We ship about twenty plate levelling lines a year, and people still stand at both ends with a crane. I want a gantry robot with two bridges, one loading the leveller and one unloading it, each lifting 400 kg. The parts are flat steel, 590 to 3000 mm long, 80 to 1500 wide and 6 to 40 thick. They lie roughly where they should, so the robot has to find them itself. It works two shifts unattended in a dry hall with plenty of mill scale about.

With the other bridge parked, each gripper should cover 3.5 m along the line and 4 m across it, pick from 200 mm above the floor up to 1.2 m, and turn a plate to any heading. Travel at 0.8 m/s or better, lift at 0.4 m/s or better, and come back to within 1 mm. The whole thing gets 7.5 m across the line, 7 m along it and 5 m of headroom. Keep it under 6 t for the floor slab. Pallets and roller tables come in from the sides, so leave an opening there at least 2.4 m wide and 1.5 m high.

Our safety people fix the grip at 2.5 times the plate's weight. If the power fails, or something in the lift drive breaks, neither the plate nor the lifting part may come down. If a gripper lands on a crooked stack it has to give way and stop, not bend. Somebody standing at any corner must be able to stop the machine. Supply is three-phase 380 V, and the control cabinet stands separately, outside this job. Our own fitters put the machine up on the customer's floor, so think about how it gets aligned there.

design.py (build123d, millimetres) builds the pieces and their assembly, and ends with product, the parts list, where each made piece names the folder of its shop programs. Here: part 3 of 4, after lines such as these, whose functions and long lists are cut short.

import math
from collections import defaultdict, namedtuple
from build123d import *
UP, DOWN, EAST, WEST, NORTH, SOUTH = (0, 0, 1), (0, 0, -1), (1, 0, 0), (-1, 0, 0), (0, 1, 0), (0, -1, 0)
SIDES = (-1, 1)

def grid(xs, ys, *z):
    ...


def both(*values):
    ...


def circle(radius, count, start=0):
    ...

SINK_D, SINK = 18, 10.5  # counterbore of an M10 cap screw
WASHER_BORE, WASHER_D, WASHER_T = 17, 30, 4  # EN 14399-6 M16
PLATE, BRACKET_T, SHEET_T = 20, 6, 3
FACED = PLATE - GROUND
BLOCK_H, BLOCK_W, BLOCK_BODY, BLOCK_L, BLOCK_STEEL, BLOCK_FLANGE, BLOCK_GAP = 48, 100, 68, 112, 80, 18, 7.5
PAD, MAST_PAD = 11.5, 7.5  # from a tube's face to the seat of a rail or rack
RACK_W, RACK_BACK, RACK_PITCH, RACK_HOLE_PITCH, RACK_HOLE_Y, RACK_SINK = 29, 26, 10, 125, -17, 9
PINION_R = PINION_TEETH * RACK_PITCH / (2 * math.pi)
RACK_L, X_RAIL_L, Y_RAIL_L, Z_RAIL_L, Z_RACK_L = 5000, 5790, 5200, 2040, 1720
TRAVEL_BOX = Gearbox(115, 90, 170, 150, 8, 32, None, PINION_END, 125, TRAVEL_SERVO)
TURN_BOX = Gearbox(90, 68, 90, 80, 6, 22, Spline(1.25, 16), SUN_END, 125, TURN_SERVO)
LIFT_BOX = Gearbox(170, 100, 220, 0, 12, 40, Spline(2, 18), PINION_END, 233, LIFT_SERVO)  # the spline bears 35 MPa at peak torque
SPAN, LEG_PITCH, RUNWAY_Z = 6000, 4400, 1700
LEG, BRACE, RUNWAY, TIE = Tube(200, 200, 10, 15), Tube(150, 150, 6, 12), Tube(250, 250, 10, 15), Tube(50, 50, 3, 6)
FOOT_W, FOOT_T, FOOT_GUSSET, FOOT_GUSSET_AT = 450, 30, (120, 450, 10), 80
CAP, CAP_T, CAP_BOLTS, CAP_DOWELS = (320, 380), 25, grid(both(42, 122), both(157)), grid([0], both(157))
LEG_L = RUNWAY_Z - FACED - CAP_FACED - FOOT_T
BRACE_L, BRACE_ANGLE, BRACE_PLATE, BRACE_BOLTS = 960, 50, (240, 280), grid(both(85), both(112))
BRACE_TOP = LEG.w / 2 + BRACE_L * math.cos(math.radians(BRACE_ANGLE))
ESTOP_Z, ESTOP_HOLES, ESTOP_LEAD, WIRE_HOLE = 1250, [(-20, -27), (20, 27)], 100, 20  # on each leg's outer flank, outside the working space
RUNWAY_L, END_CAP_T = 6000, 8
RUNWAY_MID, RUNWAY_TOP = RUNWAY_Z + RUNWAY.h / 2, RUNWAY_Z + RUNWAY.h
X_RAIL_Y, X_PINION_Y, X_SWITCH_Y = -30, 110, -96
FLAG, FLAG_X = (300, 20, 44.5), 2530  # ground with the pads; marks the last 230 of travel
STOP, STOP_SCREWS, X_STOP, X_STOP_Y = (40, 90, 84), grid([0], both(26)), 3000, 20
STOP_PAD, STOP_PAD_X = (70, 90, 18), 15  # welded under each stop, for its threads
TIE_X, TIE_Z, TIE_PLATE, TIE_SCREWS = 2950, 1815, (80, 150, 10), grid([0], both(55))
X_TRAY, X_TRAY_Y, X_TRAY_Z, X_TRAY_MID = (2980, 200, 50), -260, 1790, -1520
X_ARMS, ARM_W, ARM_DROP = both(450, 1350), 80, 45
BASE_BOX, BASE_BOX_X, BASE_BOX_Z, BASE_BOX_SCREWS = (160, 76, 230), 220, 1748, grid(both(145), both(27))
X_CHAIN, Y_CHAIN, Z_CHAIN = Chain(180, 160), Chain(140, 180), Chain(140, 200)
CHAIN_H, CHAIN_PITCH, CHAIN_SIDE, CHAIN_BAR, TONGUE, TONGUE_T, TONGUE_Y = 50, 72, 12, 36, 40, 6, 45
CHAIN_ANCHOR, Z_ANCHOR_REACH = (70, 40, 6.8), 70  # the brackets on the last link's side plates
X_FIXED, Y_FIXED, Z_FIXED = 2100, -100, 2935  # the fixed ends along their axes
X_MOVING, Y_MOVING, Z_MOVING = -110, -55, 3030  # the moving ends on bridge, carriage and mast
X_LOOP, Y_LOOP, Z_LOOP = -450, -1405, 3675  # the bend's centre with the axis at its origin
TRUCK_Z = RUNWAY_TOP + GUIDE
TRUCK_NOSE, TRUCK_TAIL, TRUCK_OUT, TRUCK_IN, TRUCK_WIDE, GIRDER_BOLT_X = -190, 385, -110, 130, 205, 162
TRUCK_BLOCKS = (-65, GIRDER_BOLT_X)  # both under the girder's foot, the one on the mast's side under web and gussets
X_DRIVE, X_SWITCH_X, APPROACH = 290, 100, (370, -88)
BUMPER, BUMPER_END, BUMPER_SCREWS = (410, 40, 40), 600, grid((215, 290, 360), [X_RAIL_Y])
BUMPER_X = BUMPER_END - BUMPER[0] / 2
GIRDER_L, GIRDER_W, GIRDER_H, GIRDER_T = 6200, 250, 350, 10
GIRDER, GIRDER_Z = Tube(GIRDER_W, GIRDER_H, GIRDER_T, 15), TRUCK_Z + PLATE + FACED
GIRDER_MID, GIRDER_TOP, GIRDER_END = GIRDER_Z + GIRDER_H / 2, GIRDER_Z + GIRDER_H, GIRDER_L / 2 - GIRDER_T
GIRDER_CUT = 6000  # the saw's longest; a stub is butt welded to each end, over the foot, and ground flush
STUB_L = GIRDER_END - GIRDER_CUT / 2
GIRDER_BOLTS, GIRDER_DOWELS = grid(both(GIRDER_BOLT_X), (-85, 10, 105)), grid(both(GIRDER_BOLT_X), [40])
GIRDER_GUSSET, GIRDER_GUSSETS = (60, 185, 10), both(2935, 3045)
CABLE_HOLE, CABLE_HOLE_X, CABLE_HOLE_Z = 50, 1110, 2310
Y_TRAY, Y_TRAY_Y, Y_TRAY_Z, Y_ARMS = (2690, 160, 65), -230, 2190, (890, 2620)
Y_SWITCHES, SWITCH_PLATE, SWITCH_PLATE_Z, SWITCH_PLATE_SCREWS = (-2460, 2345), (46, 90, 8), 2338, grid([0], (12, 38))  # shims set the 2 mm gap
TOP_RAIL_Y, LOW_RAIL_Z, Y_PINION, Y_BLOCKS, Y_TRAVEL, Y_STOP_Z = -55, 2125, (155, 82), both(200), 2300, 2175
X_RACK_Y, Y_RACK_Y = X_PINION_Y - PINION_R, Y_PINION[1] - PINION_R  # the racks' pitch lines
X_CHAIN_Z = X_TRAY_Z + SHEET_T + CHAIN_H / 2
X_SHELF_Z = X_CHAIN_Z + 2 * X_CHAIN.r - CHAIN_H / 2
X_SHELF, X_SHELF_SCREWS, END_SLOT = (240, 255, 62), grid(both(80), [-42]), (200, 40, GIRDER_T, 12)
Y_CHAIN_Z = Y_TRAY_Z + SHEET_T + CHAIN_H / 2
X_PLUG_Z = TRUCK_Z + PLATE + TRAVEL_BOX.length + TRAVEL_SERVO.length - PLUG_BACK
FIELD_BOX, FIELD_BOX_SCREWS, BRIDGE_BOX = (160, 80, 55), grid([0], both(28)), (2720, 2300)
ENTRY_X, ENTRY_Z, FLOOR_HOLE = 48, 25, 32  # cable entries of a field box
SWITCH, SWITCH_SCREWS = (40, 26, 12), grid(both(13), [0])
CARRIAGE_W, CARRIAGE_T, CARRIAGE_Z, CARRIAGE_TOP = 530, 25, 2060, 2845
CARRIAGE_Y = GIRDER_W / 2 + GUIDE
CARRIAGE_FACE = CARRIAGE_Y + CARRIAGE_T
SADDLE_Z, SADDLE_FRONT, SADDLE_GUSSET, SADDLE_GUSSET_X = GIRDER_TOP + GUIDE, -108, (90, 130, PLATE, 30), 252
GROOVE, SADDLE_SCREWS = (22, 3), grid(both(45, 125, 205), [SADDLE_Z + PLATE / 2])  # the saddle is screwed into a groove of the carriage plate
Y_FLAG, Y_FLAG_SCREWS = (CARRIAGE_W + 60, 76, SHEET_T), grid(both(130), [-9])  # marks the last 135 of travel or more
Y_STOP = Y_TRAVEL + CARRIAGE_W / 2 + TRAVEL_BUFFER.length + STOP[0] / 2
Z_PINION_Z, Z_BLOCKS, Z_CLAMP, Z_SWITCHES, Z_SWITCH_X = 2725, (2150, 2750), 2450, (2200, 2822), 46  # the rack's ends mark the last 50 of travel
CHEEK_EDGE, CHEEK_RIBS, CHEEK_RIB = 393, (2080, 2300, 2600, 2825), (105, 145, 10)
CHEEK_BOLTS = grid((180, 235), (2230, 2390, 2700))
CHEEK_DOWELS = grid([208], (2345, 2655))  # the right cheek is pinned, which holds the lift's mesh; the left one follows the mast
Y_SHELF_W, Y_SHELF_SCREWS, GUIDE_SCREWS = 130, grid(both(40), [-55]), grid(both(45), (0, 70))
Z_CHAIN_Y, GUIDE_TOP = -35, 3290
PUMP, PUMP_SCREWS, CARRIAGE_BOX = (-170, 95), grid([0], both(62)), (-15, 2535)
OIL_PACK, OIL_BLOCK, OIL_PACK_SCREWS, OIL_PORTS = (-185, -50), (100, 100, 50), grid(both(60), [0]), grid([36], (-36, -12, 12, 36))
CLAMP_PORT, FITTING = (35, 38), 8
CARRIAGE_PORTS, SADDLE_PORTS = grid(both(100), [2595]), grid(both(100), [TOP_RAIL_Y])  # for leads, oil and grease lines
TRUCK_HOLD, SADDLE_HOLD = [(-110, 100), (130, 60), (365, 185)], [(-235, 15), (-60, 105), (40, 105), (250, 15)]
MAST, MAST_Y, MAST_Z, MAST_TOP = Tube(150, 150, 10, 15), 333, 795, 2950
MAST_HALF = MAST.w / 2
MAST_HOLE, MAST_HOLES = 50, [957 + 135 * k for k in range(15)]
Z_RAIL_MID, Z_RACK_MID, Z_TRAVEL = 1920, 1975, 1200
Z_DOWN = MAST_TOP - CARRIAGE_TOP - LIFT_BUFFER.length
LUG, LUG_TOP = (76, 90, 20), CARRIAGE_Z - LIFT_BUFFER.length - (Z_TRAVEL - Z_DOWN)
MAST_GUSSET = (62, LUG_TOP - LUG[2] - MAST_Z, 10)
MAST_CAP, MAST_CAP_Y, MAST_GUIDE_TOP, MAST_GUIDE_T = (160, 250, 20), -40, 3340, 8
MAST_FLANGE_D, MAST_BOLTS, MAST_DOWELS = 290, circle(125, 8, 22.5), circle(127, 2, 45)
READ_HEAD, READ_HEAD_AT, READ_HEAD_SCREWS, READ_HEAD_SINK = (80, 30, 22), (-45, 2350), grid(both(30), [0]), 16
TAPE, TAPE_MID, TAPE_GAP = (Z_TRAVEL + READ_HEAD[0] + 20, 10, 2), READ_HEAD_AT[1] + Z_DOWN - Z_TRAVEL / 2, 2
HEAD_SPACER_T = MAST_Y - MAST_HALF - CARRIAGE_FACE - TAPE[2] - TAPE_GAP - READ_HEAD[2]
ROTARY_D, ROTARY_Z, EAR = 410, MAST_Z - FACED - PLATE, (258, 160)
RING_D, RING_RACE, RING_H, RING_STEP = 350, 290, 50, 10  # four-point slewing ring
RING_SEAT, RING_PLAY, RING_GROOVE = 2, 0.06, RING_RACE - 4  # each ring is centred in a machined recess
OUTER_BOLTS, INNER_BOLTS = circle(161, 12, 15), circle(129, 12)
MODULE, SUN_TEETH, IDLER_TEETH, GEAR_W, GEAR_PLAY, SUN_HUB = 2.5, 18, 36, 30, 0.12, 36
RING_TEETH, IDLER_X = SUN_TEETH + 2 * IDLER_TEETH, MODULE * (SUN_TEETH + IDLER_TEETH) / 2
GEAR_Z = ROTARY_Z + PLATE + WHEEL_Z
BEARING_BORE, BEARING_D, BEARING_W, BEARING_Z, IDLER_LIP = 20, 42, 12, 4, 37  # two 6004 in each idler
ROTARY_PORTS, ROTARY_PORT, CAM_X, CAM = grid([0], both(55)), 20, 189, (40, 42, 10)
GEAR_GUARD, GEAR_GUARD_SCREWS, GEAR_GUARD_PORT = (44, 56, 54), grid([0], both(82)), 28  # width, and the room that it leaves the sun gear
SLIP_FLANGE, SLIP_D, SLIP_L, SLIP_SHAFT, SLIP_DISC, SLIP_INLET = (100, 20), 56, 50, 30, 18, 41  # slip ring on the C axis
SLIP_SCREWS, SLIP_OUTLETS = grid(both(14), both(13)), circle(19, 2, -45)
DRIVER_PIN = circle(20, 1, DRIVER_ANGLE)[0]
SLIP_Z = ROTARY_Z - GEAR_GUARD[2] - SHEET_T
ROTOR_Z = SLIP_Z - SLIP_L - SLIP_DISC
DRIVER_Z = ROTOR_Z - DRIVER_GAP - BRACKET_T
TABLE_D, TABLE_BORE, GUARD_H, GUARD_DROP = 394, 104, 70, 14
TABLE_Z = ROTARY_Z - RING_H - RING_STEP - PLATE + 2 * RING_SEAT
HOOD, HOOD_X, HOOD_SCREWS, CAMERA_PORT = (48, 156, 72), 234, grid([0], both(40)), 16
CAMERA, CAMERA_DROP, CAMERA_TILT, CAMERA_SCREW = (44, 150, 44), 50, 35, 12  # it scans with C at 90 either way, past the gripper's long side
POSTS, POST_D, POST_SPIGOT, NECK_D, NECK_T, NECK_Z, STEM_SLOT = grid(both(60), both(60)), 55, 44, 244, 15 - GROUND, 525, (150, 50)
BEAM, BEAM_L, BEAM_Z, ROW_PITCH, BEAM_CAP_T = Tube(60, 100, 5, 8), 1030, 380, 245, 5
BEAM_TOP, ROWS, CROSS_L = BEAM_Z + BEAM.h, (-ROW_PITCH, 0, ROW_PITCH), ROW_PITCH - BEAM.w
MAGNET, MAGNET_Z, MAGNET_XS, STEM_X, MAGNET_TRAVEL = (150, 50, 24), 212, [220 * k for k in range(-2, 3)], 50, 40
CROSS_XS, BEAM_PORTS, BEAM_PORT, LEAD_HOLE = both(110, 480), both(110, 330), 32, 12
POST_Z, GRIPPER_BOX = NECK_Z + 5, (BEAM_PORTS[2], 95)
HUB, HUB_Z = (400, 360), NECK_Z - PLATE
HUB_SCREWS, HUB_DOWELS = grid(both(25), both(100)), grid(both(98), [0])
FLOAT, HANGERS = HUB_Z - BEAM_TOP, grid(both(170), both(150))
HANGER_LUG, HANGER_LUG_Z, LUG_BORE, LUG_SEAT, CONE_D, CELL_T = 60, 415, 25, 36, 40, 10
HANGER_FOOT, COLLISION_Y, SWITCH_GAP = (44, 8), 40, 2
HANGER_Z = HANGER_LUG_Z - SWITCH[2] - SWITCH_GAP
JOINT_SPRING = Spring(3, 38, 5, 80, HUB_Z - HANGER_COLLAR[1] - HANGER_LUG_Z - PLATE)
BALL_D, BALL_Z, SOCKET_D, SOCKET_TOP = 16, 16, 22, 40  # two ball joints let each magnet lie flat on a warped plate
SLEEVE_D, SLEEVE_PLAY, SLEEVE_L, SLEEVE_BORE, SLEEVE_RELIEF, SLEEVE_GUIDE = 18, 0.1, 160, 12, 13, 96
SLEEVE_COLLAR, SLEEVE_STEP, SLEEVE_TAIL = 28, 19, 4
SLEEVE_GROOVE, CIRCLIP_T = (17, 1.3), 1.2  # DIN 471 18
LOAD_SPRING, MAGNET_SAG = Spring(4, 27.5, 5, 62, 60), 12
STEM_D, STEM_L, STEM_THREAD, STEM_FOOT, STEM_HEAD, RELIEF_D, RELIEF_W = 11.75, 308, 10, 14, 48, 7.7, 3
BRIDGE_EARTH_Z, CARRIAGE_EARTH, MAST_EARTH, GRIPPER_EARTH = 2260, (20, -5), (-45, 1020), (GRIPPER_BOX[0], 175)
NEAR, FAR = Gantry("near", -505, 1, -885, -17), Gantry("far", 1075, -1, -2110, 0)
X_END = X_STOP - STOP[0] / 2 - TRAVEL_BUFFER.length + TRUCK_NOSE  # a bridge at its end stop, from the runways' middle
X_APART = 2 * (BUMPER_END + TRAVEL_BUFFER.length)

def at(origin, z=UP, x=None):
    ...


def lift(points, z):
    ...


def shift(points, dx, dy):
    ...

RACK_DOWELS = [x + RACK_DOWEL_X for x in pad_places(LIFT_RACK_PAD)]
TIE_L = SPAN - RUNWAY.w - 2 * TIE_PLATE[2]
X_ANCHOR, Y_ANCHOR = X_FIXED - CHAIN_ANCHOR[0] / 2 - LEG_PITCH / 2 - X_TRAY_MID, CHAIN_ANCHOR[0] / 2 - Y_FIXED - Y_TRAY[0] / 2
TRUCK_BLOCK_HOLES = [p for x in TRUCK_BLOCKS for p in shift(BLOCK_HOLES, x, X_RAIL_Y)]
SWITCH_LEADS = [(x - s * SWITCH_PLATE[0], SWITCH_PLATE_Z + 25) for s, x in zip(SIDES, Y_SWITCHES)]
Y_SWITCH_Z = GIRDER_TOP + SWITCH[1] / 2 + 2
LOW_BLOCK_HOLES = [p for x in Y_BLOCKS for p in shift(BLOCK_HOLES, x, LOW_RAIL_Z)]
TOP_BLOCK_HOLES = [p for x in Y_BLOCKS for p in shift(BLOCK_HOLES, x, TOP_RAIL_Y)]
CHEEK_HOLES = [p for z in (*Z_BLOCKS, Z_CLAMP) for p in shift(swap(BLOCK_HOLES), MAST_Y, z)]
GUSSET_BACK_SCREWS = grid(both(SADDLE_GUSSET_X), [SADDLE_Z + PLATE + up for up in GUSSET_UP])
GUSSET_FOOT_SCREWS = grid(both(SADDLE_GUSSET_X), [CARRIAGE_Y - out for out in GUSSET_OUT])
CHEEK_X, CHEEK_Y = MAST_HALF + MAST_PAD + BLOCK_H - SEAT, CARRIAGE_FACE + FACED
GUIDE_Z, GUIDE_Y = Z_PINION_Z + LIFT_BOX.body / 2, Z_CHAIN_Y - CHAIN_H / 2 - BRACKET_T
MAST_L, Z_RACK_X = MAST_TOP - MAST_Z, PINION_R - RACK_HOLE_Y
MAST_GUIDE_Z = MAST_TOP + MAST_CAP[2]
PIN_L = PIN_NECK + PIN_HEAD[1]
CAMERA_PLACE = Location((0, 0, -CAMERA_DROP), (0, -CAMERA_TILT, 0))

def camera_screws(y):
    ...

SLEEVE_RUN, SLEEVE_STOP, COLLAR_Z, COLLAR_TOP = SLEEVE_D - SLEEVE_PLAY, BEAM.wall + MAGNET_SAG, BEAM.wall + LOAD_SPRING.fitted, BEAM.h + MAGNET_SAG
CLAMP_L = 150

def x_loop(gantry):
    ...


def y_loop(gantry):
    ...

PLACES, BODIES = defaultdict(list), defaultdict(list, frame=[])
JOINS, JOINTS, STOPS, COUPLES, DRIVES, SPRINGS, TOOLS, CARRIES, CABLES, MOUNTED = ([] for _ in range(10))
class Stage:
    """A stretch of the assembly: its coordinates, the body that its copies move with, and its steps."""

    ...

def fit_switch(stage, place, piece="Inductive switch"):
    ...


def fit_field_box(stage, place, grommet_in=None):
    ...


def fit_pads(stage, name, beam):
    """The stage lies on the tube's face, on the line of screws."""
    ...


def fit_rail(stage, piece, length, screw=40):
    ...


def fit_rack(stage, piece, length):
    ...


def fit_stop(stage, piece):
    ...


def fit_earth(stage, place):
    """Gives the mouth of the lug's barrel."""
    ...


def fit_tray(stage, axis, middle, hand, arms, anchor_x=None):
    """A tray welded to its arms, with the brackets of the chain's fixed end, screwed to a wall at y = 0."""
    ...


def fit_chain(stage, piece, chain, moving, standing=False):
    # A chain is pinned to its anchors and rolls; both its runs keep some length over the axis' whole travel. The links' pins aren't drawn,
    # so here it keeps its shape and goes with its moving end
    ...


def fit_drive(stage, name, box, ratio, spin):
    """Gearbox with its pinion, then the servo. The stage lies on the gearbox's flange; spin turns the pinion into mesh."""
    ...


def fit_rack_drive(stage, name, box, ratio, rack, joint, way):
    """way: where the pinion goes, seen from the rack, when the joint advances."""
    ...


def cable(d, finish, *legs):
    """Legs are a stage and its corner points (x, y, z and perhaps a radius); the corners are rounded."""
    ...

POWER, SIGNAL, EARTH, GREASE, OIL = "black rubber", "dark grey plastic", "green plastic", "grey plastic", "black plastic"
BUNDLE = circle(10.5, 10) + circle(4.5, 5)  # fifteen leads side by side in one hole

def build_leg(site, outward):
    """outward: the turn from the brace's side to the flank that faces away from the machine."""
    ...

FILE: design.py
def build_runway(site, gantry):
    """The right runway feeds the near bridge, and the left one the far bridge."""
    hand = gantry.hand
    site.legs = [build_leg(site.on(Rot(0, 0, turn) * Pos(-LEG_PITCH / 2, 0, 0)), turn - 90) for turn in (0, 180)]
    beam = site.bench()
    box = beam.put("Runway tube", Pos(0, 0, RUNWAY_MID))
    for s in SIDES:
        beam.put("Runway cap", at((s * RUNWAY_L / 2, 0, RUNWAY_MID), (s, 0, 0)), (s, 0, 0), weld=[box])
        beam.put("Leg seat", Pos(s * LEG_PITCH / 2, 0, RUNWAY_Z - FACED), DOWN, weld=[box])
        beam.put("Brace seat", Pos(s * (LEG_PITCH / 2 - BRACE_TOP), 0, RUNWAY_Z - PLATE), DOWN, weld=[box])
        beam.put("Switch flag", Pos(s * FLAG_X, X_SWITCH_Y, RUNWAY_TOP), weld=[box])
        beam.put("Stop pad", at((s * (X_STOP - STOP_PAD_X), X_STOP_Y, RUNWAY_TOP), UP, (s, 0, 0)), weld=[box])
    fit_pads(beam.on(Pos(0, X_RAIL_Y, RUNWAY_TOP)), "X rail", box)
    fit_pads(beam.on(Pos(0, X_RACK_Y + RACK_HOLE_Y, RUNWAY_TOP)), "Rack", box)
    site.take(beam)
    for leg in site.legs:
        leg.screws(20, 45, lift(CAP_BOLTS, FOOT_T + LEG_L), DOWN, "Bolt")
        heads = lift(shift(BRACE_BOLTS, BRACE_TOP, 0), RUNWAY_Z - 2 * PLATE - WASHER_T)
        for p in heads:
            leg.put("Washer M16", Pos(*p), DOWN, 20)
        leg.screws(16, 40, heads, DOWN, "Bolt")
    rail = site.on(Pos(0, X_RAIL_Y, RUNWAY_TOP + PAD))
    fit_rail(rail, "X rail", X_RAIL_L)
    site.rack = fit_rack(site.on(Pos(0, X_RACK_Y, RUNWAY_TOP + PAD)), "Travel rack", RACK_L)
    for rider in (FAR, NEAR):
        places = [Pos(hand * (rider.y + rider.hand * x - LEG_PITCH / 2), 0, 0) for x in TRUCK_BLOCKS]
        rail.put_all("Guide block", places, (-hand, 0, 0), rider.y + 1200, f"{rider.name} bridge")
    site.stops = [fit_stop(site.on(Pos(s * hand * X_STOP, X_STOP_Y, RUNWAY_TOP)), "Stop block") for s in SIDES]
    fit_tray(site.on(Pos(0, -RUNWAY.w / 2, X_TRAY_Z)), "X", hand * X_TRAY_MID, hand, [hand * X_TRAY_MID + x for x in X_ARMS], X_ANCHOR)
    inlet = site.on(at((hand * BASE_BOX_X, -RUNWAY.w / 2, BASE_BOX_Z), SOUTH, (hand, 0, 0)))
    cable(4, EARTH, (inlet, (-BASE_BOX[0] / 2, 0, 15), (-BASE_BOX[0] / 2 - 40, 0, 15)), (fit_earth(inlet, Pos(-BASE_BOX_X, 0, 0)), (0, 0, 30), (0, 0, 0)))
    inlet.put("Connector box")
    inlet.screws(6, 10, lift(BASE_BOX_SCREWS, 4))
    for leg in site.legs:
        x, z = LEG.w / 2 + 13.5, ESTOP_Z + ESTOP_LEAD
        cable(6, SIGNAL, (leg.flank, (x, 0, ESTOP_Z + 18), (x, 0, z), (0, 0, z), (0, 0, BASE_BOX_Z)), (inlet, (0, 0, -RUNWAY.w / 2), (0, 0, 0)))
    return site

def build_tie(site):
    tie = site.bench(Pos(0, LEG_PITCH / 2 + TIE_X, TIE_Z))
    bar = tie.put("Cross tie")
    ends = [at((s * TIE_L / 2, 0, 0), (s, 0, 0)) for s in SIDES]
    for end in ends:
        tie.on(end).put("Tie plate", weld=[bar])
    site.take(tie, NORTH, 150)
    for end in ends:
        site.on(tie.place * end).screws(10, 20, lift(TIE_SCREWS, 0), DOWN)


def weld_girder(bridge):
    girder = bridge.bench()
    box = girder.put("Girder tube", Pos(0, 0, GIRDER_MID))
    for s, plate in zip(SIDES, ("Girder end plate", "Girder entry plate")):
        stub = girder.put("Girder stub", Pos(s * (GIRDER_END - STUB_L / 2), 0, GIRDER_MID), (s, 0, 0), weld=[box])
        end = girder.put(plate, at((s * GIRDER_END, 0, GIRDER_MID), (s, 0, 0)), (s, 0, 0), weld=[stub])
        foot = girder.put("Girder foot", at((s * SPAN / 2, 0, GIRDER_Z - FACED), UP, (0, s, 0)), DOWN, weld=[box, stub])
        for side, x in grid(SIDES, [x for x in GIRDER_GUSSETS if x * s > 0]):
            place = at((x - side * GIRDER_GUSSET[2] / 2, side * GIRDER_W / 2, GIRDER_Z), (side, 0, 0), (0, side, 0))
            girder.put("Girder gusset", place, (0, side, 0), weld=[foot, stub if abs(x) > GIRDER_CUT / 2 else box])
        girder.put("Girder stop pad", at((s * (Y_STOP - STOP_PAD_X), GIRDER_W / 2, Y_STOP_Z), NORTH, (s, 0, 0)), NORTH, weld=[box])
    fit_pads(girder.on(Pos(0, TOP_RAIL_Y, GIRDER_TOP)), "Y rail", box)
    fit_pads(girder.on(Pos(Y_PINION[0], Y_RACK_Y + RACK_HOLE_Y, GIRDER_TOP)), "Rack", box)
    fit_pads(girder.on(at((0, GIRDER_W / 2, LOW_RAIL_Z), NORTH, WEST)), "Y rail", box)
    for x in both(SPAN / 2 - X_PINION_Y):
        girder.put("Servo grommet", at((x, GIRDER_W / 2, X_PLUG_Z), NORTH), NORTH, snap=[box])
    girder.put("Entry trim", at((GIRDER_L / 2, 0, X_SHELF_Z + CHAIN_H / 2), EAST), EAST, snap=[end])
    girder.put("Large grommet", at((CABLE_HOLE_X, -GIRDER_W / 2, CABLE_HOLE_Z), SOUTH), SOUTH, snap=[box])
    for x, z in SWITCH_LEADS:
        girder.put("Web grommet", at((x, -GIRDER_W / 2, z), SOUTH), SOUTH, snap=[box])
    return girder


def build_bridge(bridge, gantry, runways):
    name, joint = gantry.name, f"{gantry.name} X"
    ends = {s: bridge.on(at((s * SPAN / 2, 0, TRUCK_Z), UP, NORTH)) for s in SIDES}
    handed = lambda s, points, z: [(x, s * y, z) for x, y in points]
    for s, end in ends.items():
        truck = end.bench()
        plate = truck.put("Right truck" if s > 0 else "Left truck")
        truck.put("Bumper", Pos(BUMPER_X, s * X_RAIL_Y, PLATE))
        truck.screws(16, 55, handed(s, BUMPER_SCREWS, PLATE + BUMPER[2]))
        nose = truck.put("Travel buffer", at((TRUCK_NOSE, s * X_STOP_Y, PLATE / 2), WEST), WEST, 15)
        tail = truck.put("Travel buffer", at((BUMPER_END, s * X_RAIL_Y, PLATE + BUMPER[2] / 2), EAST), EAST, 15)
        fit_switch(truck, at((X_SWITCH_X, s * X_SWITCH_Y, 0), DOWN))
        if s > 0:
            fit_switch(truck, at((*APPROACH, PLATE), UP, NORTH), "Approach sensor")
        end.take(truck)
        end.screws(10, 25, handed(s, TRUCK_BLOCK_HOLES, PLATE - SINK))
        if s == gantry.hand:
            bridge.nose, bridge.tail = nose, tail
    bridge.take(weld_girder(bridge))
    bridge.plugs, motors = {}, []
    for s, end in ends.items():
        end.put_all("Washer M16", [Pos(*p) for p in handed(s, GIRDER_BOLTS, PLATE + FACED)])
        end.screws(16, 40, handed(s, GIRDER_BOLTS, PLATE + FACED + WASHER_T))
        for p in GIRDER_DOWELS if s > 0 else ():
            end.put("Dowel 12", Pos(*p), press=[plate])
        seat = bridge.on(at((s * (SPAN / 2 - X_PINION_Y), X_DRIVE, TRUCK_Z + PLATE), UP, SOUTH))
        motor, bridge.plugs[s] = fit_rack_drive(seat, f"{joint}{1 if s > 0 else 2}", TRAVEL_BOX, TRAVEL_RATIO, runways[s * gantry.hand].rack, joint, NORTH)
        motors += motor
    DRIVES.append({"joint": joint, "by": motors[2:], "rated": 2 * TRAVEL_FORCE, "peak": 6 * TRAVEL_FORCE, "speed": 1000, "brake": True})
    for place in (Pos(0, TOP_RAIL_Y, GIRDER_TOP + PAD), at((0, GIRDER_W / 2 + PAD, LOW_RAIL_Z), NORTH)):
        rail = bridge.on(place)
        fit_rail(rail, "Y rail", Y_RAIL_L)
        for x in Y_BLOCKS[::-1]:
            rail.put("Guide block", Pos(gantry.carriage + x, 0, 0), WEST, gantry.carriage + x + Y_RAIL_L / 2 + 80, f"{name} carriage")
    bridge.stops = [fit_stop(bridge.on(at((x, GIRDER_W / 2, Y_STOP_Z), NORTH)), "Girder stop block") for x in both(Y_STOP)]
    bridge.box = fit_field_box(bridge, at((BRIDGE_BOX[0], GIRDER_W / 2, BRIDGE_BOX[1]), NORTH, WEST))
    shelf = bridge.on(at((GIRDER_L / 2, 0, X_SHELF_Z), UP, SOUTH))
    shelf.put("X chain bracket", way=NORTH)
    shelf.screws(8, 16, [(x, BRACKET_T, z) for x, z in X_SHELF_SCREWS], NORTH)
    bridge.earth = fit_earth(bridge, at((GIRDER_L / 2, 0, BRIDGE_EARTH_Z), EAST, DOWN))
    front = -GIRDER_W / 2
    for s, anchor_x in zip(SIDES, (Y_ANCHOR, None)):
        fit_tray(bridge.on(Pos(0, front, Y_TRAY_Z)), "Y", s * Y_TRAY[0] / 2, s, [s * x for x in Y_ARMS], anchor_x)
    for x in Y_SWITCHES:
        holder = bridge.bench()
        holder.put("Switch plate", at((x, front, SWITCH_PLATE_Z), SOUTH))
        fit_switch(holder, at((x, front, Y_SWITCH_Z), NORTH))
        bridge.take(holder, SOUTH, 60)
        bridge.screws(8, 16, [(x, front - SWITCH_PLATE[2], SWITCH_PLATE_Z + z) for _, z in SWITCH_PLATE_SCREWS], SOUTH)


def build_carriage(carriage, bridge, gantry):
    joint = f"{gantry.name} Y"
    rack = fit_rack(bridge.on(Pos(Y_PINION[0], Y_RACK_Y, GIRDER_TOP + PAD)), "Travel rack", RACK_L)
    body = carriage.bench()
    plate = body.put("Carriage plate", at((0, CARRIAGE_Y, CARRIAGE_Z), NORTH, WEST))
    body.put("Saddle", Pos(0, 0, SADDLE_Z), SOUTH)
    body.screws(10, 30, [(x, CARRIAGE_FACE - SINK, z) for x, z in SADDLE_SCREWS], NORTH)
    for x in both(SADDLE_GUSSET_X):
        body.put("Saddle gusset", at((x + SADDLE_GUSSET[2] / 2, CARRIAGE_Y, SADDLE_Z + PLATE), WEST, SOUTH))
    body.screws(10, 30, [(x, CARRIAGE_FACE - SINK, z) for x, z in GUSSET_BACK_SCREWS], NORTH)
    body.screws(10, 35, lift(GUSSET_FOOT_SCREWS, SADDLE_Z), DOWN)
    buffers = [body.put("Travel buffer", at((s * CARRIAGE_W / 2, CARRIAGE_Y + CARRIAGE_T / 2, Y_STOP_Z), (s, 0, 0)), (s, 0, 0), 15) for s in SIDES]
    for x, z in CHEEK_DOWELS:
        body.put("Dowel 8", at((x, CARRIAGE_Y + 3, z), NORTH), NORTH, press=[plate])
    carriage.buffers = [body.put("Buffer", at((0, CARRIAGE_Y + CARRIAGE_T / 2, z), way), way) for z, way in ((CARRIAGE_TOP, UP), (CARRIAGE_Z, DOWN))]
    for x, z in CARRIAGE_PORTS:
        body.put("Plate grommet", at((x, CARRIAGE_Y, z), SOUTH), SOUTH, snap=[plate])
    for z in Z_SWITCHES:
        fit_switch(body, at((Z_SWITCH_X, CARRIAGE_FACE, z), NORTH, UP))
    reader = body.on(at((READ_HEAD_AT[0], CARRIAGE_FACE, READ_HEAD_AT[1]), NORTH, UP))
    reader.put("Head spacer", travel=20)
    reader.put("Read head", Pos(0, 0, HEAD_SPACER_T), travel=20)
    reader.screws(5, 40, lift(READ_HEAD_SCREWS, HEAD_SPACER_T + READ_HEAD[2] - READ_HEAD_SINK))
    carriage.box = fit_field_box(body, at((CARRIAGE_BOX[0], CARRIAGE_Y, CARRIAGE_BOX[1]), SOUTH))
    carriage.take(body, (0, 0.8, 0.6), 450)
    carriage.screws(10, 25, lift(TOP_BLOCK_HOLES, SADDLE_Z + PLATE - SINK))
    carriage.screws(10, 30, [(x, CARRIAGE_FACE - SINK, z) for x, z in LOW_BLOCK_HOLES], NORTH, run_up=30)
    for s in SIDES:
        side = carriage.bench(Pos(s * CHEEK_X, CHEEK_Y, 0))
        base = side.put("Cheek base", at((0, -FACED * (s < 0), CARRIAGE_Z), (0, -s, 0), (s, 0, 0)))
        cheek = side.put("Right cheek" if s > 0 else "Left cheek", at((0, 0, CARRIAGE_Z), (s, 0, 0), (0, s, 0)), NORTH, weld=[base])
        for z in CHEEK_RIBS:
            side.put("Cheek rib", at((s * PLATE, 0, z - s * CHEEK_RIB[2] / 2), (0, 0, s), (s, 0, 0)), NORTH, weld=[base, cheek])
        carriage.take(side, NORTH)
        carriage.screws(12, 40, [(s * x, CHEEK_Y, z) for x, z in CHEEK_BOLTS], NORTH, run_up=CHEEK_RIB[1] + 20)
    deck = carriage.on(Pos(0, 0, SADDLE_Z + PLATE))
    edge = deck.on(at((0, SADDLE_FRONT, 0), SOUTH))
    edge.put("Carriage flag")
    edge.screws(5, 10, lift(Y_FLAG_SCREWS, Y_FLAG[2]))
    carriage.earth = fit_earth(deck, Pos(*CARRIAGE_EARTH))
    deck.put("Grease pump", Pos(*PUMP))
    deck.put("Oil pack", Pos(*OIL_PACK))
    deck.put("Y chain bracket")
    deck.screws(8, 16, lift(shift(PUMP_SCREWS, *PUMP) + shift(OIL_PACK_SCREWS, *OIL_PACK) + Y_SHELF_SCREWS, BRACKET_T))
    motor, carriage.plugs = fit_rack_drive(deck.on(at(Y_PINION, UP, SOUTH)), joint, TRAVEL_BOX, TRAVEL_RATIO, rack, joint, bridge.way(EAST))
    limits = [s * Y_TRAVEL - gantry.carriage for s in SIDES]  # beside a leg, the controller must lift the gripper over the foot's gussets first
    carriage.joint(joint, "slide", bridge.body, carriage.body, EAST, (0, TOP_RAIL_Y, SADDLE_Z), range=limits)
    STOPS.extend({"joint": joint, "at": limit, "between": [buffer, stop]} for limit, buffer, stop in zip(limits, buffers, bridge.stops))
    DRIVES.append({"joint": joint, "by": motor, "rated": TRAVEL_FORCE, "peak": 3 * TRAVEL_FORCE, "speed": 1000, "brake": True})


def build_mast(mast, carriage, gantry):
    joint, column = f"{gantry.name} Z", mast.bench()
    flange = column.put("Mast flange", Pos(0, 0, MAST_Z - FACED))
    post = column.put("Mast tube", Pos(0, 0, MAST_Z), weld=[flange])
    for turn in range(0, 360, 90):
        column.on(Rot(0, 0, turn)).put("Mast gusset", at((MAST_HALF, MAST_GUSSET[2] / 2, MAST_Z), SOUTH), EAST, weld=[flange, post])
    lug = column.put("Mast lug", Pos(0, -MAST_HALF - LUG[1] / 2, LUG_TOP - LUG[2]), SOUTH, weld=[post])
    cap = column.put("Mast cap", Pos(0, 0, MAST_TOP), weld=[post])
    column.put("Mast chain guide", at((0, Z_CHAIN_Y + 2 * Z_CHAIN.r + CHAIN_H / 2 + MAST_GUIDE_T - MAST_Y, MAST_GUIDE_Z), SOUTH), weld=[cap])
    column.put("Large grommet", at((0, MAST_HALF, MAST_HOLES[1]), NORTH), NORTH, snap=[post])
    column.put("Cap trim", Pos(0, 0, MAST_GUIDE_Z), snap=[cap])
    mast.earth = fit_earth(column, at((MAST_EARTH[0], MAST_HALF, MAST_EARTH[1]), NORTH, UP))
    fit_pads(column.on(at((Z_RACK_X, -MAST_HALF, Z_RACK_MID), SOUTH, UP)), "Lift rack", post)
    for s in SIDES:
        fit_pads(column.on(at((s * MAST_HALF, 0, Z_RAIL_MID), (s, 0, 0), (0, 0, s))), "Z rail", post)
    rack = fit_rack(column.on(at((PINION_R, -MAST_HALF - MAST_PAD, Z_RACK_MID), SOUTH, UP)), "Lift rack", Z_RACK_L)
    for x in RACK_DOWELS:
        rack.put("Dowel 8", Pos(x, RACK_HOLE_Y, -MAST_PAD - MAST.wall), press=[post])
    column.put("Encoder tape", at((READ_HEAD_AT[0], -MAST_HALF, TAPE_MID), SOUTH, UP), SOUTH, glue=[post])
    for s in SIDES:
        rail = column.on(at((s * (MAST_HALF + MAST_PAD), 0, Z_RAIL_MID), (s, 0, 0), UP))
        fit_rail(rail, "Z rail", Z_RAIL_L, 35)
        for piece, z in (("Guide block", Z_BLOCKS[0]), ("Rail clamp", Z_CLAMP), ("Guide block", Z_BLOCKS[1])):
            rail.put(piece, Pos(z - Z_RAIL_MID, 0, 0), EAST, MAST_TOP + 120 - z, carriage.body)
    mast.take(column, NORTH, 250)
    for s in SIDES:
        carriage.screws(10, 35, [(s * (CHEEK_X + PLATE), y, z) for y, z in CHEEK_HOLES], (s, 0, 0), run_up=CHEEK_RIB[0] + 20)
    motor, carriage.lift_plugs = fit_rack_drive(carriage.on(at((0, CARRIAGE_Y, Z_PINION_Z), SOUTH, UP)), joint, LIFT_BOX, LIFT_RATIO, rack, joint, DOWN)
    guide = carriage.bench()
    guide.put("Carriage chain guide", Pos(0, 0, GUIDE_Z))
    anchor = guide.on(at((0, Z_CHAIN_Y - CHAIN_H / 2, Z_FIXED), NORTH, DOWN))
    anchor.put("Z chain anchor")
    anchor.screws(6, 12, grid([Z_ANCHOR_REACH + TONGUE / 2], both(TONGUE_Y), TONGUE_T))
    carriage.take(guide, UP, 60)
    carriage.screws(8, 16, lift(GUIDE_SCREWS, GUIDE_Z + BRACKET_T))
    limits = [-Z_DOWN, Z_TRAVEL - Z_DOWN]
    mast.joint(joint, "slide", carriage.body, mast.body, UP, (0, 0, Z_CLAMP), range=limits)
    STOPS.extend({"joint": joint, "at": limit, "between": [piece, buffer]} for limit, piece, buffer in zip(limits, (cap, lug), carriage.buffers))
    DRIVES.append({"joint": joint, "by": motor, "rated": LIFT_FORCE, "peak": 2 * LIFT_FORCE, "speed": 500, "brake": True})


def build_rotary(mast, table, gantry):
    joint, unit = f"{gantry.name} C", mast.bench()
    plate = unit.put("Rotary plate", Pos(0, 0, ROTARY_Z))
    for p in MAST_DOWELS:
        unit.put("Dowel 10", Pos(*p, ROTARY_Z), press=[plate])
    pins = [unit.put("Idler pin", Pos(x, 0, GEAR_Z), UP, PIN_L + 10, press=[plate]) for x in both(IDLER_X)]
    for p in ROTARY_PORTS:
        unit.put("Port bush", Pos(*p, ROTARY_Z), DOWN, press=[plate])  # its gripping ribs are drawn smooth
    motor, sun, mast.plugs = fit_drive(unit.on(Pos(0, 0, ROTARY_Z + PLATE)), joint, TURN_BOX, TURN_RATIO, -gantry.turn * RING_TEETH / SUN_TEETH)
    outer, inner = unit.copy("Slewing outer ring", Pos(0, 0, ROTARY_Z + RING_SEAT)), table.copy("Slewing inner ring", Pos(0, 0, ROTARY_Z + RING_SEAT))
    for k, (x, pin) in enumerate(zip(both(IDLER_X), pins), 1):
        name, axle = f"{joint} idler {k}", unit.on(Pos(x, 0, GEAR_Z))
        wheel = axle.bench(Rot(0, 0, (180 + gantry.turn * RING_TEETH) / IDLER_TEETH), name)
        idler = wheel.put("Idler gear")
        for z in (BEARING_Z + BEARING_W, BEARING_Z):
            rings = wheel.copy("Bearing outer ring", Pos(0, 0, z)), wheel.copy("Bearing inner ring", Pos(0, 0, z), mast.body)
            wheel.step(rings, DOWN)
            JOINS.extend([ring, seat, "press"] for ring, seat in zip(rings, (idler, pin)))
        wheel.put("Bore circlip", Pos(0, 0, BEARING_Z - 1.8), DOWN)
        axle.take(wheel, DOWN)
        axle.put("Shaft circlip", Pos(0, 0, BEARING_Z - 1.25), DOWN, snap=[pin])
        axle.joint(name, "hinge", mast.body, name, UP, (0, 0, GEAR_W / 2))
        COUPLES.insert(0, {"follows": name, "drive": joint, "ratio": RING_TEETH / IDLER_TEETH, "between": [idler, inner]})
    COUPLES.insert(2, {"follows": f"{joint} pinion", "drive": name, "ratio": -IDLER_TEETH / SUN_TEETH, "between": [sun, idler]})
    unit.step([outer, inner], DOWN, 80)
    unit.screws(10, 35, lift(OUTER_BOLTS, ROTARY_Z + PLATE))
    guard, rotor = unit.bench(), f"{gantry.name} slip ring"
    table.rotor = table.on(body=rotor)
    guard.step([guard.copy("Slip ring stator", Pos(0, 0, SLIP_Z)), table.rotor.copy("Slip ring rotor", Pos(0, 0, SLIP_Z))])
    guard.put("Gear guard", Pos(0, 0, ROTARY_Z))
    guard.screws(4, 10, lift(SLIP_SCREWS, SLIP_Z + SHEET_T))
    unit.take(guard, DOWN, 80)
    unit.screws(6, 12, lift(GEAR_GUARD_SCREWS, ROTARY_Z - SHEET_T), DOWN)
    fit_switch(unit, at((CAM_X + 2, 0, ROTARY_Z), DOWN, NORTH))
    ear = unit.on(Pos(HOOD_X, 0, ROTARY_Z))
    ear.put("Camera hood", way=DOWN)
    ear.screws(6, 10, lift(HOOD_SCREWS, -SHEET_T), DOWN)
    ear.put("Camera", CAMERA_PLACE, DOWN, 80)
    for s in SIDES:
        ear.screws(5, 10, camera_screws(s * HOOD[1] / 2), (0, s, 0))
    neck = table.bench()
    top = neck.put("Turntable", Pos(0, 0, TABLE_Z))
    neck.put("Home flag", at((CAM_X - CAM[2] / 2, 0, TABLE_Z + PLATE + CAM[1] / 2), EAST), weld=[top])
    posts = [neck.put("Post", Pos(*p, POST_Z), DOWN, weld=[top]) for p in POSTS]
    strip = neck.put("Driver strip", Pos(0, 0, DRIVER_Z), DOWN, 120, weld=posts[::3])
    flange = neck.put("Neck plate", Pos(0, 0, NECK_Z), DOWN, weld=posts)
    neck.put("Guard band", Pos(0, 0, TABLE_Z - GUARD_DROP), UP, 100, weld=[top])
    for p in HUB_DOWELS:
        neck.put("Dowel 10", Pos(*p, HUB_Z + 1), DOWN, press=[flange])
    unit.take(neck, DOWN)
    below = Stage(table.place, table.body, unit.steps)
    for p in lift(INNER_BOLTS, TABLE_Z):
        below.screws(10, 35, [p], DOWN, run_up=2 * GUARD_DROP)
    driver_pin = below.put("Driver pin", at((*DRIVER_PIN, ROTOR_Z), DOWN), DOWN, 25, rotor)
    mast.take(unit, DOWN, 320)
    for p in lift(MAST_BOLTS, MAST_Z):
        mast.screws(12, 40, [p], run_up=MAST_GUSSET[1])
    hub = table.bench()
    table.hub = hub.put("Hub plate", Pos(0, 0, HUB_Z))
    for p in HANGERS:
        hub.put("Hanger", Pos(*p, HANGER_Z), DOWN, weld=[table.hub])
    table.take(hub, DOWN, 40)
    table.screws(12, 35, lift(HUB_SCREWS, HUB_Z), DOWN)
    mast.joint(joint, "hinge", mast.body, table.body, UP, (0, 0, ROTARY_Z - RING_H / 2), range=[s * 180 - gantry.turn for s in SIDES])
    mast.joint(rotor, "hinge", mast.body, rotor, UP, (0, 0, SLIP_Z - SLIP_L + SLIP_SHAFT / 2))
    COUPLES.append({"follows": rotor, "drive": joint, "ratio": 1, "between": [driver_pin, strip]})
    DRIVES.append({"joint": joint, "by": motor, "rated": TURN_TORQUE, "peak": 850, "speed": 45, "brake": True})


def build_gripper(gripper, table, gantry):
    tool, middle = gripper.bench(), BEAM_Z + BEAM.h / 2
    beams, cross, lugs = {0: tool.put("Gripper beam", Pos(0, 0, middle))}, {}, []
    for s in SIDES:
        cross[s] = [tool.put("Cable tube" if (x, s) == (GRIPPER_BOX[0], 1) else "Cross tube", at((x, s * ROW_PITCH / 2, middle), UP, NORTH), (0, s, 0), weld=[beams[0]]) for x in (*CROSS_XS, GRIPPER_BOX[0])]
        beams[s * ROW_PITCH] = tool.put("Gripper beam", Pos(0, s * ROW_PITCH, middle), (0, s, 0), weld=cross[s])
    for y, s in grid(ROWS, SIDES):
        tool.put("Beam cap", at((s * BEAM_L / 2, y, middle), (s, 0, 0)), (s, 0, 0), weld=[beams[y]])
    corners = [(x, y, 1 if y > 0 else -1) for x, y in HANGERS]
    for x, y, s in corners:
        lugs.append(tool.put("Hanger lug", at((x, y, HANGER_LUG_Z + PLATE), DOWN, (-s, 0, 0)), UP, 80, weld=[cross[s][x > 0], beams[s * ROW_PITCH]]))
    for x, y, s in corners:
        fit_switch(tool, at((x, y + s * COLLISION_Y, HANGER_LUG_Z), DOWN), "Collision switch")
    gripper.earth = fit_earth(tool, Pos(*GRIPPER_EARTH, BEAM_TOP))
    gripper.box = fit_field_box(tool, Pos(*GRIPPER_BOX, BEAM_TOP), cross[1][-1])
    gripper.magnets, magnets, back = {}, [], MAGNET_Z + MAGNET[2]
    stem_z, stems = back + SOCKET_TOP, grid(both(STEM_X), [0])
    for k, (x, y) in enumerate(grid(MAGNET_XS, ROWS), 1):
        name, sprung = f"{gantry.name} magnet {k}", f"{gantry.name} sleeves {k}"
        seat = tool.on(Pos(x, y, 0))
        upper = seat.put_all("Load spring", [Pos(*p, BEAM_Z + BEAM.wall) for p in stems], UP, BEAM.h)
        sleeves = seat.put_all("Guide sleeve", [Pos(*p, BEAM_Z) for p in stems], UP, SLEEVE_L + 10, sprung)
        clips = [seat.put("Sleeve circlip", Pos(*p, BEAM_Z - CIRCLIP_T), DOWN, 20, sprung, snap=[sleeve]) for p, sleeve in zip(stems, sleeves)]
        seat.put("Beam grommet", at((0, 0, BEAM_Z), DOWN), DOWN, snap=[beams[y]])
        foot = gripper.magnets[x, y] = seat.bench(body=name)
        magnets.append(foot.put("Magnet", Pos(0, 0, MAGNET_Z)))
        for p in stems:
            foot.step([foot.copy(part, Pos(*p, back)) for part in ("Ball stud", "Ball socket")], UP, 20)
        rods = foot.put_all("Stem", [Pos(*p, stem_z) for p in stems], UP, 20)
        lower = foot.put_all("Stem spring", [Pos(*p, stem_z) for p in stems], UP, STEM_L + 5)
        seat.take(foot, DOWN, 210)
        nuts = seat.put_all("Lock nut", [Pos(*p, BEAM_Z + SLEEVE_L) for p in stems], body=name)
        seat.joint(sprung, "slide", gripper.body, sprung, UP, (STEM_X, 0, middle), range=[-MAGNET_SAG, 0])
        seat.joint(name, "slide", sprung, name, UP, (STEM_X, 0, middle), range=[0, MAGNET_TRAVEL])  # the magnet's tilt on its balls is left out
        STOPS.extend({"joint": sprung, "at": end, "between": [piece, beams[y]]} for end, piece in ((-MAGNET_SAG, sleeves[0]), (0, clips[0])))
        STOPS.extend({"joint": name, "at": end, "between": [piece, sleeves[0]]} for end, piece in ((0, nuts[0]), (MAGNET_TRAVEL, rods[0])))
        SPRINGS.extend({"copy": spring, "from": [name, seat.point(*p, stem_z)], "to": [sprung, seat.point(*p, BEAM_Z - SLEEVE_TAIL)]} for spring, p in zip(lower, stems))
        SPRINGS.extend({"copy": spring, "from": [gripper.body, seat.point(*p, BEAM_Z + BEAM.wall)], "to": [sprung, seat.point(*p, BEAM_Z + COLLAR_Z)]} for spring, p in zip(upper, stems))
    low = HANGER_LUG_Z + PLATE
    springs = tool.put_all("Joint spring", [Pos(*p, low) for p in HANGERS])
    SPRINGS.extend({"copy": spring, "from": [gripper.body, tool.point(*p, low)], "to": [table.body, tool.point(*p, low + JOINT_SPRING.fitted)]} for spring, p in zip(springs, HANGERS))
    gripper.take(tool, DOWN, 120)
    cones = table.put_all("Seat cone", [Pos(*p, HANGER_Z + CELL_T) for p in HANGERS], DOWN)
    table.put_all("Load cell", [Pos(*p, HANGER_Z) for p in HANGERS], DOWN)
    table.put_all("Hanger foot", [at((x, y, HANGER_Z - HANGER_FOOT[1]), UP, (s, 0, 0)) for x, y, s in corners], DOWN)
    table.screws(12, 30, lift(HANGERS, HANGER_Z - HANGER_FOOT[1]), DOWN)
    joint = f"{gantry.name} flexible joint"
    gripper.joint(joint, "slide", table.body, gripper.body, UP, (*HANGERS[0], HANGER_LUG_Z), range=[0, FLOAT])  # it can also tilt by 4 degrees
    STOPS.extend([{"joint": joint, "at": 0, "between": [lugs[0], cones[0]]}, {"joint": joint, "at": FLOAT, "between": [beams[0], table.hub]}])
    TOOLS.append({"on": magnets[len(magnets) // 2], "at": gripper.point(0, 0, MAGNET_Z), "payload_kg": PAYLOAD})
    CARRIES.append({"on": magnets, "newtons": round(9.81 * PAYLOAD)})

def wire(gantry, bridge, carriage, mast, table, gripper):
    """The three chains, and every cable from the connector box outward."""
    hand, ground = gantry.hand, bridge.on(body="frame")
    out, x_r, y_r, r = SPAN / 2 - X_TRAY_Y, X_CHAIN.r, Y_CHAIN.r, Z_CHAIN.r
    along = lambda y: hand * (y - gantry.y)
    x_bend, y_bend = x_loop(gantry), y_loop(gantry)
    title = gantry.name.title()
    fit_chain(bridge.on(at((out, along(x_bend), X_CHAIN_Z + x_r), UP, (0, hand, 0))), f"{title} X chain", X_CHAIN, gantry.y + X_MOVING - x_bend)
    fit_chain(bridge.on(Pos(y_bend, Y_TRAY_Y, Y_CHAIN_Z + y_r), carriage.body), f"{title} Y chain", Y_CHAIN, gantry.carriage + Y_MOVING - y_bend)
    fit_chain(carriage.on(at((0, Z_CHAIN_Y + r, Z_LOOP), NORTH, DOWN), mast.body), "Z chain", Z_CHAIN, Z_LOOP - Z_MOVING, standing=True)
    x_top, y_top, z_lane = X_CHAIN_Z + 2 * x_r, Y_CHAIN_Z + 2 * y_r, Z_CHAIN_Y + 2 * r - MAST_Y

    def x_chain(lane):
        x, y, tip = out + lane, hand * (15 + lane), along(x_bend - x_r)
        gland, z = LEG_PITCH / 2 + BASE_BOX_X - BASE_BOX[0] / 2, BASE_BOX_Z
        return [(ground, (x, along(gland), z), (x, along(gland - 30), z), (x, along(gland - 150), X_CHAIN_Z)), (bridge, (x, tip, X_CHAIN_Z, x_r), (x, tip, x_top, x_r), (x, y, x_top))]

    def girder(lane):
        return [(bridge, (2900, hand * (15 + lane), x_top), (2600, 0.9 * hand * lane, 2160))]

    def y_chain(lane, seat):
        """seat: the angle at which the cable lies in the girder's hole, or None for its middle."""
        (dx, dz), y = (0, 0) if seat is None else circle(16, 1, seat)[0], Y_TRAY_Y + lane
        x, z, tip = CABLE_HOLE_X + dx, CABLE_HOLE_Z + dz, y_bend - y_r - gantry.carriage
        return [(bridge, (x, 0, z), (x, y, z), (x - 250, y, Y_CHAIN_Z)), (carriage, (tip, y, Y_CHAIN_Z, y_r), (tip, y, y_top, y_r), (105, y, y_top))]

    def z_chain(lane):
        return [(carriage, (105, Z_CHAIN_Y, 2700), (105, Z_CHAIN_Y, 2850), (lane, Z_CHAIN_Y, 2850)), (mast, (lane, z_lane - 2 * r, Z_LOOP + r, r), (lane, z_lane, Z_LOOP + r, r), (lane, z_lane, MAST_TOP - 150))]

    def floor(box, seat, below=60):
        dx, dy = BUNDLE[seat]
        return (box, (dx, dy, -below), (dx, dy, ENTRY_Z + 5), (math.copysign(ENTRY_X - 24, -dx), -8, ENTRY_Z + 5))

    def entry(box, side, seat):
        dx, dz = circle(5, 4)[seat]
        return (box, (side * ENTRY_X + dx, 72, ENTRY_Z + dz), (side * ENTRY_X + dx, 0, ENTRY_Z + dz))

    def end_entry(dy, dz, lead=45):
        return (gripper.box, (FIELD_BOX[0] / 2 + lead, dy - 15, ENTRY_Z + dz), (ENTRY_X + 24, dy - 15, ENTRY_Z + dz))

    plug = lambda mouth, lead: (mouth, (0, 0, lead), (0, 0, 0))
    backward = lambda leg: (leg[0], *leg[:0:-1])

    # servos: power with brake cores, and encoder
    for s, lanes in ((1, (-70, 16)), (-1, (-57, 24))):
        for d, finish, lane, mouth in zip((12, 6), (POWER, SIGNAL), lanes, bridge.plugs[s]):
            inside = [(bridge, (s * (SPAN / 2 - X_PINION_Y), hand * (15 + lane) if s > 0 else 0.9 * hand * lane, x_top if s > 0 else 2160))]
            cable(d, finish, *x_chain(lane), *(girder(lane) if s < 0 else []), *inside, plug(mouth, 180))
    feed = lambda x_lane, y_lane, seat: [*x_chain(x_lane), *girder(x_lane), *y_chain(y_lane, seat)]
    cable(12, POWER, *feed(-44, -51.5, 0), (carriage, (135, -130, y_top + 30)), plug(carriage.plugs[0], 90))
    cable(6, SIGNAL, *feed(32, 26, 40), (carriage, (175, -120, y_top + 30)), plug(carriage.plugs[1], 70))
    cable(14, POWER, *feed(-30, -38, None), (carriage, (105, 15, 2530)), plug(carriage.lift_plugs[0], 75))
    cable(6, SIGNAL, *feed(40, 33, 112), (carriage, (105, 32, 2545), (-270, 32, 2545)), plug(carriage.lift_plugs[1], 60))
    cable(10, POWER, *feed(-17, -10, 76), *z_chain(-10), plug(mast.plugs[0], 200))
    cable(6, SIGNAL, *feed(48, 40, 200), *z_chain(40), plug(mast.plugs[1], 200))

    # camera and turn switch, out through the mast's second hole
    window = lambda x: (mast, (x, z_lane, MAST_HOLES[1]), (x, MAST_HALF + 25, MAST_HOLES[1]), (60 + x, MAST_HALF + 25, MAST_Z + 60))
    cable(6, SIGNAL, *feed(56, 47, 250), *z_chain(47), window(8), (mast, (HOOD_X - 50, 45, MAST_Z + 5), (HOOD_X, 0, MAST_Z + 5), (HOOD_X, 0, ROTARY_Z - CAMERA_DROP + 26)))
    riser = (carriage, (75, 140, 2615), (75, 0, 2615))
    cable(4, SIGNAL, backward(entry(carriage.box, 1, 0)), riser, *z_chain(26), window(-8), (mast, (CAM_X + 2, 100, MAST_Z - 8), (CAM_X + 2, 100, ROTARY_Z - 9), (CAM_X + 2, SWITCH[0] / 2, ROTARY_Z - 9)))

    # earth, from body to body; the gripper's comes down in the magnets' cable
    cable(4, EARTH, *x_chain(72), (bridge, (GIRDER_L / 2 + 40, hand * 87, x_top + 15)), plug(bridge.earth, 45))
    slot_way = (bridge, (GIRDER_L / 2 + 45, -hand * 80, x_top + 5), (2900, -hand * 80, x_top), (2600, hand * 8, 2160))
    cable(4, EARTH, backward(plug(bridge.earth, 45)), slot_way, *y_chain(-2.5, 225), (carriage, (105, -40, SADDLE_Z + 60)), plug(carriage.earth, 40))
    cable(4, EARTH, backward(plug(carriage.earth, 30)), (carriage, (75, -20, 2615)), *z_chain(-33), (mast, *window(-15)[1:3]), plug(mast.earth, 20))
    cable(4, EARTH, backward(plug(gripper.earth, 92)), end_entry(0, 0, 32))

    # magnet power and the field bus lie still down to the slip ring, outside the gear guard; a cable each goes on from its rotor to the gripper's box
    def stator(s):
        y = s * ROTARY_PORTS[1][1]
        return (mast, (0, y, 1250), (0, y, ROTARY_Z - 11), (0, s * SLIP_INLET, SLIP_Z + FITTING + 13), (0, s * SLIP_INLET, SLIP_Z + FITTING))

    for s, d, finish, (x, y) in zip(SIDES, (6, 14), (SIGNAL, POWER), SLIP_OUTLETS):
        z, lane = NECK_Z + 55, 190 + 15 * s
        gland = (s * ENTRY_X, lane - GRIPPER_BOX[1], ENTRY_Z), (s * ENTRY_X, 0, ENTRY_Z)
        cable(d, finish, (table.rotor, (x, y, ROTOR_Z)), (table, (x, y, z)), (gripper, (x, lane, z - 8 * s), (-HUB[0] / 2, lane, z)), (gripper.box, *gland))
    cable(14, POWER, *feed(-3, 7, 156), *z_chain(7), stator(1))
    cable(6, SIGNAL, *x_chain(64), (bridge, (2800, hand * 79, x_top)), floor(bridge.box, 0))
    cable(6, SIGNAL, backward(floor(bridge.box, 5)), (bridge, (2550, 0, 2280)), *y_chain(54, 279), backward(riser), entry(carriage.box, -1, 0))
    cable(6, SIGNAL, backward(entry(carriage.box, -1, 2)), riser, *z_chain(54), stator(-1))

    # switches on the bridge
    slot = SPAN / 2 - X_PINION_Y
    inward = lambda s, dz: ((s * slot, GIRDER_W / 2 + 35, X_PLUG_Z + dz), (s * slot, 60, X_PLUG_Z + dz), (s * 2780, 50, 2280))
    for s, seat in ((1, 1), (-1, 4)):
        x, z = s * (SPAN / 2 - X_SWITCH_Y), TRUCK_Z - SWITCH[2] / 2
        cable(4, SIGNAL, (bridge, (x, X_SWITCH_X + SWITCH[0] / 2, z), (x, 215, z), (x + s * 38, 215, z), (x + s * 38, 215, z + 70), *inward(s, -12)), floor(bridge.box, seat))
    x, y, z = SPAN / 2 - APPROACH[1] + SWITCH[0] / 2, APPROACH[0], TRUCK_Z + PLATE + SWITCH[2] / 2
    cable(4, SIGNAL, (bridge, (x, y, z), (x + 20, y, z), (x + 20, 225, z + 60), *inward(1, 12)), floor(bridge.box, 2))
    for s, x, (hole, z) in zip(SIDES, Y_SWITCHES, SWITCH_LEADS):
        y = SWITCH[2] / 2 - GIRDER_W / 2
        cable(4, SIGNAL, (bridge, (x - s * SWITCH[0] / 2, y, Y_SWITCH_Z), (hole, y, Y_SWITCH_Z), (hole, y - 26, Y_SWITCH_Z), (hole, y - 26, z), (hole, -60, z), (hole + 60, -40, 2280), (2550, -40, 2280)), floor(bridge.box, 7 + s))

    # switches, oil pack and grease pump on the carriage, and the hoses to the rail clamps
    port_x, port_z = CARRIAGE_PORTS[1]
    port = lambda s, dx, dz: ((s * port_x + dx, CARRIAGE_FACE + 28, port_z + dz), (s * port_x + dx, CARRIAGE_Y - 22, port_z + dz))
    y = CARRIAGE_FACE + SWITCH[2] / 2
    for s, z in zip((1, -1), Z_SWITCHES):
        cable(4, SIGNAL, (carriage, (Z_SWITCH_X, y, z + s * SWITCH[0] / 2), (Z_SWITCH_X, y, z + s * 42), (port_x, y + 15, z + s * 70), *port(1, -4, -4 * s)), entry(carriage.box, 1, 2 + s))
    x, top, head_y = READ_HEAD_AT[0], READ_HEAD_AT[1] + READ_HEAD[0] / 2, CARRIAGE_FACE + HEAD_SPACER_T + READ_HEAD[2] / 2
    cable(4, SIGNAL, (carriage, (x, head_y, top), (x, head_y, top + 20), (5 - port_x, CARRIAGE_FACE + 28, top + 60), *port(-1, 5, 0), (-75, 150, port_z + 27), (5, 150, port_z + 27)), entry(carriage.box, 1, 2))
    ports_x, clamp_y, deck = MAST_HALF + MAST_PAD + CLAMP_PORT[1], MAST_Y - CLAMP_PORT[0], SADDLE_Z + PLATE
    pack = [((-40, y, port_z), (x, y, port_z), (x, y, deck + OIL_BLOCK[2] + FITTING)) for x, y in shift(OIL_PORTS, *OIL_PACK)]
    for s, way in zip(SIDES, (((-port_x, 40, port_z), *pack[3][1:]), ((60, CARRIAGE_Y - 22, port_z), (60, 60, port_z), *pack[1]))):
        cable(5, OIL, (carriage, (s * ports_x, clamp_y, Z_CLAMP + CLAMP_L / 2 + FITTING), (s * ports_x, clamp_y, port_z), *port(s, 0, 0), *way))
    cable(8, POWER, *feed(8.5, -26.5, 314), (carriage, (105, pack[0][0][1], y_top), *pack[0]))
    cable(5, SIGNAL, backward(entry(carriage.box, -1, 1)), (carriage, *pack[2]))
    cable(4, SIGNAL, (carriage, (PUMP[0] + 45, PUMP[1], deck + 120), (PUMP[0] + 100, PUMP[1], deck + 130)), entry(carriage.box, -1, 3))

    # grease lines to the eight blocks on the carriage; the trucks' blocks and the racks are greased with a gun
    outlet = lambda k: ((PUMP[0] + 50, PUMP[1], deck + 14 + 5 * k), (PUMP[0] + 75, PUMP[1], deck + 14 + 5 * k))
    nipple = BLOCK_L / 2 + 6
    for k, s in enumerate(SIDES):
        x, (hx, hy), z = s * (Y_BLOCKS[1] - nipple), SADDLE_HOLD[k + 1], GIRDER_TOP + PAD + 38
        cable(4, GREASE, (carriage, *outlet(k), (*SADDLE_PORTS[k], deck + 25), (*SADDLE_PORTS[k], z), (x, TOP_RAIL_Y, z)))
        low = GIRDER_W / 2 + PAD + 38
        cable(4, GREASE, (carriage, *outlet(k + 2), (hx, hy, deck + 22), (hx, hy, SADDLE_Z - 25), (hx, low, GIRDER_TOP), (hx, low, LOW_RAIL_Z), (x, low, LOW_RAIL_Z)))
        for up, z in zip(SIDES, Z_BLOCKS):
            end = z - up * nipple
            cable(4, GREASE, (carriage, *outlet(k + 5 + up), (s * 80, 100, port_z), (s * 80, CARRIAGE_Y - 45, port_z), *port(s, 4 * s, 4 * up)[::-1], (s * ports_x, MAST_Y - 65, end - up * 45), (s * ports_x, MAST_Y, end - up * 35), (s * ports_x, MAST_Y, end)))

    # gripper: the leads of collision switches and load cells are tied under the frame; each magnet's lead has a slack bow, and runs on inside it
    seats = iter(circle(9, 8, 22.5))
    for x, y in HANGERS:
        switch = (gripper, 4, SWITCH[0] / 2, y + math.copysign(COLLISION_Y, y), HANGER_LUG_Z - SWITCH[2] / 2)
        for stage, d, half, start, z in (switch, (table, 3, CONE_D / 2, y, HANGER_Z + CELL_T / 2)):
            (dy, dz), lane = next(seats), x + math.copysign(half + 20, x)
            under, riser_x, riser_y = BEAM_Z - 12 + dz, HANGERS[0][0] - half - 20, GRIPPER_BOX[1] + dy - 15
            across = [(lane, riser_y, under)] * (x > 0)
            cable(d, SIGNAL, (stage, (x + math.copysign(half, x), start, z)), (gripper, (lane, start, z), (lane, start, under), *across, (riser_x, riser_y, under)),
                  end_entry(dy, dz, riser_x - GRIPPER_BOX[0] - FIELD_BOX[0] / 2))
    box_x, port_z, gland = GRIPPER_BOX[0], BEAM_Z + BEAM.h / 2 - 10, MAGNET_Z + MAGNET[2] + 12
    for k, ((x, y), foot) in enumerate(gripper.magnets.items()):
        (dx, dz), s, toward = BUNDLE[k], 1 if y > 0 else -1, math.copysign(28, box_x - x)
        bow = (foot, (0, 0, gland), (0, 0, gland + 20), (0, -s * 40, (gland + BEAM_Z) / 2))
        inside = (gripper, (x, y, BEAM_Z - 20), (x, y, port_z + dz), (x + toward, y + s * 20, port_z + dz), (box_x + dx, y + s * 20, port_z + dz))
        cable(5, POWER, bow, inside, floor(gripper.box, k, BEAM_TOP - port_z - dz))


# Rated output: servo torque x ratio x efficiency, on the pinion's radius or through the 5:1 ring stage
PAYLOAD, TRAVEL_RATIO, LIFT_RATIO, TURN_RATIO = 400, 10, 20, 50
TRAVEL_FORCE, LIFT_FORCE = round(6.4 * TRAVEL_RATIO * 0.94 / PINION_R * 1000), round(17.5 * LIFT_RATIO * 0.93 / PINION_R * 1000)
TURN_TORQUE = round(2.4 * TURN_RATIO * RING_TEETH / SUN_TEETH * 0.87)


def build_robot():
    site = Stage(Location(), "frame")
    runways = {g.hand: build_runway(site.on(Location((g.hand * SPAN / 2, LEG_PITCH / 2, 0), (0, 0, g.hand * 90))), g) for g in (NEAR, FAR)}
    build_tie(site)
    first, last = (LEG_PITCH / 2 + s * X_END for s in SIDES)
    limits = {NEAR: [first - NEAR.y, last - X_APART - NEAR.y], FAR: [NEAR.y + X_APART - FAR.y, last - FAR.y]}
    bridges = {}  # each bridge has 4.06 m; the far one's range begins at the near one as it stands
    for g in (NEAR, FAR):
        bridge = bridges[g] = site.on(at((0, g.y, 0), UP, (g.hand, 0, 0)), f"{g.name} bridge")
        carriage = bridge.on(Pos(g.carriage, 0, 0), f"{g.name} carriage")
        mast = carriage.on(Pos(0, MAST_Y, 0), f"{g.name} mast")
        table = mast.on(Rot(0, 0, g.turn), f"{g.name} turntable")
        gripper = table.on(body=f"{g.name} gripper")
        parked = {"after": {"far X": limits[FAR][1]}} if g is NEAR else {}
        site.joint(f"{g.name} X", "slide", "frame", bridge.body, NORTH, (SPAN / 2 - X_RAIL_Y, g.y, TRUCK_Z), range=limits[g], **parked)
        build_bridge(bridge, g, runways)
        build_carriage(carriage, bridge, g)
        build_mast(mast, carriage, g)
        build_rotary(mast, table, g)
        build_gripper(gripper, table, g)
        wire(g, bridge, carriage, mast, table, gripper)
    for k, (g, other) in enumerate(((NEAR, FAR), (FAR, NEAR))):
        STOPS.append({"joint": f"{g.name} X", "at": limits[g][k], "between": [bridges[g].nose, runways[1].stops[k]]})
        STOPS.append({"joint": f"{g.name} X", "at": limits[g][1 - k], "between": [bridges[g].tail, bridges[other].tail]})
    return site.steps


def copies(name, piece):
    return [place * piece for place in PLACES[name]]


# ======================================================================== what each piece is
S355, S235 = "structural steel S355", "mild steel S235"
BLUE, YELLOW, DARK, GREY = "#14639c paint", "#e3b420 paint", "#30353d paint", "#85898d paint"
CAP_SCREWS = [(4, 10), (4, 16), (5, 8), (5, 10), (5, 40), (6, 10), (6, 12), (6, 20), (6, 30), (8, 16), (8, 25), (8, 30), (8, 35), (8, 40), (10, 20), (10, 25), (10, 30), (10, 35), (12, 30), (12, 35), (12, 40), (16, 40), (16, 55), (16, 100)]
HEX_BOLTS = [(8, 20), (12, 25), (16, 40), (20, 45)]
COARSE = {4: 0.7, 5: 0.8, 6: 1, 8: 1.25, 10: 1.5, 12: 1.75, 16: 2, 20: 2.5}
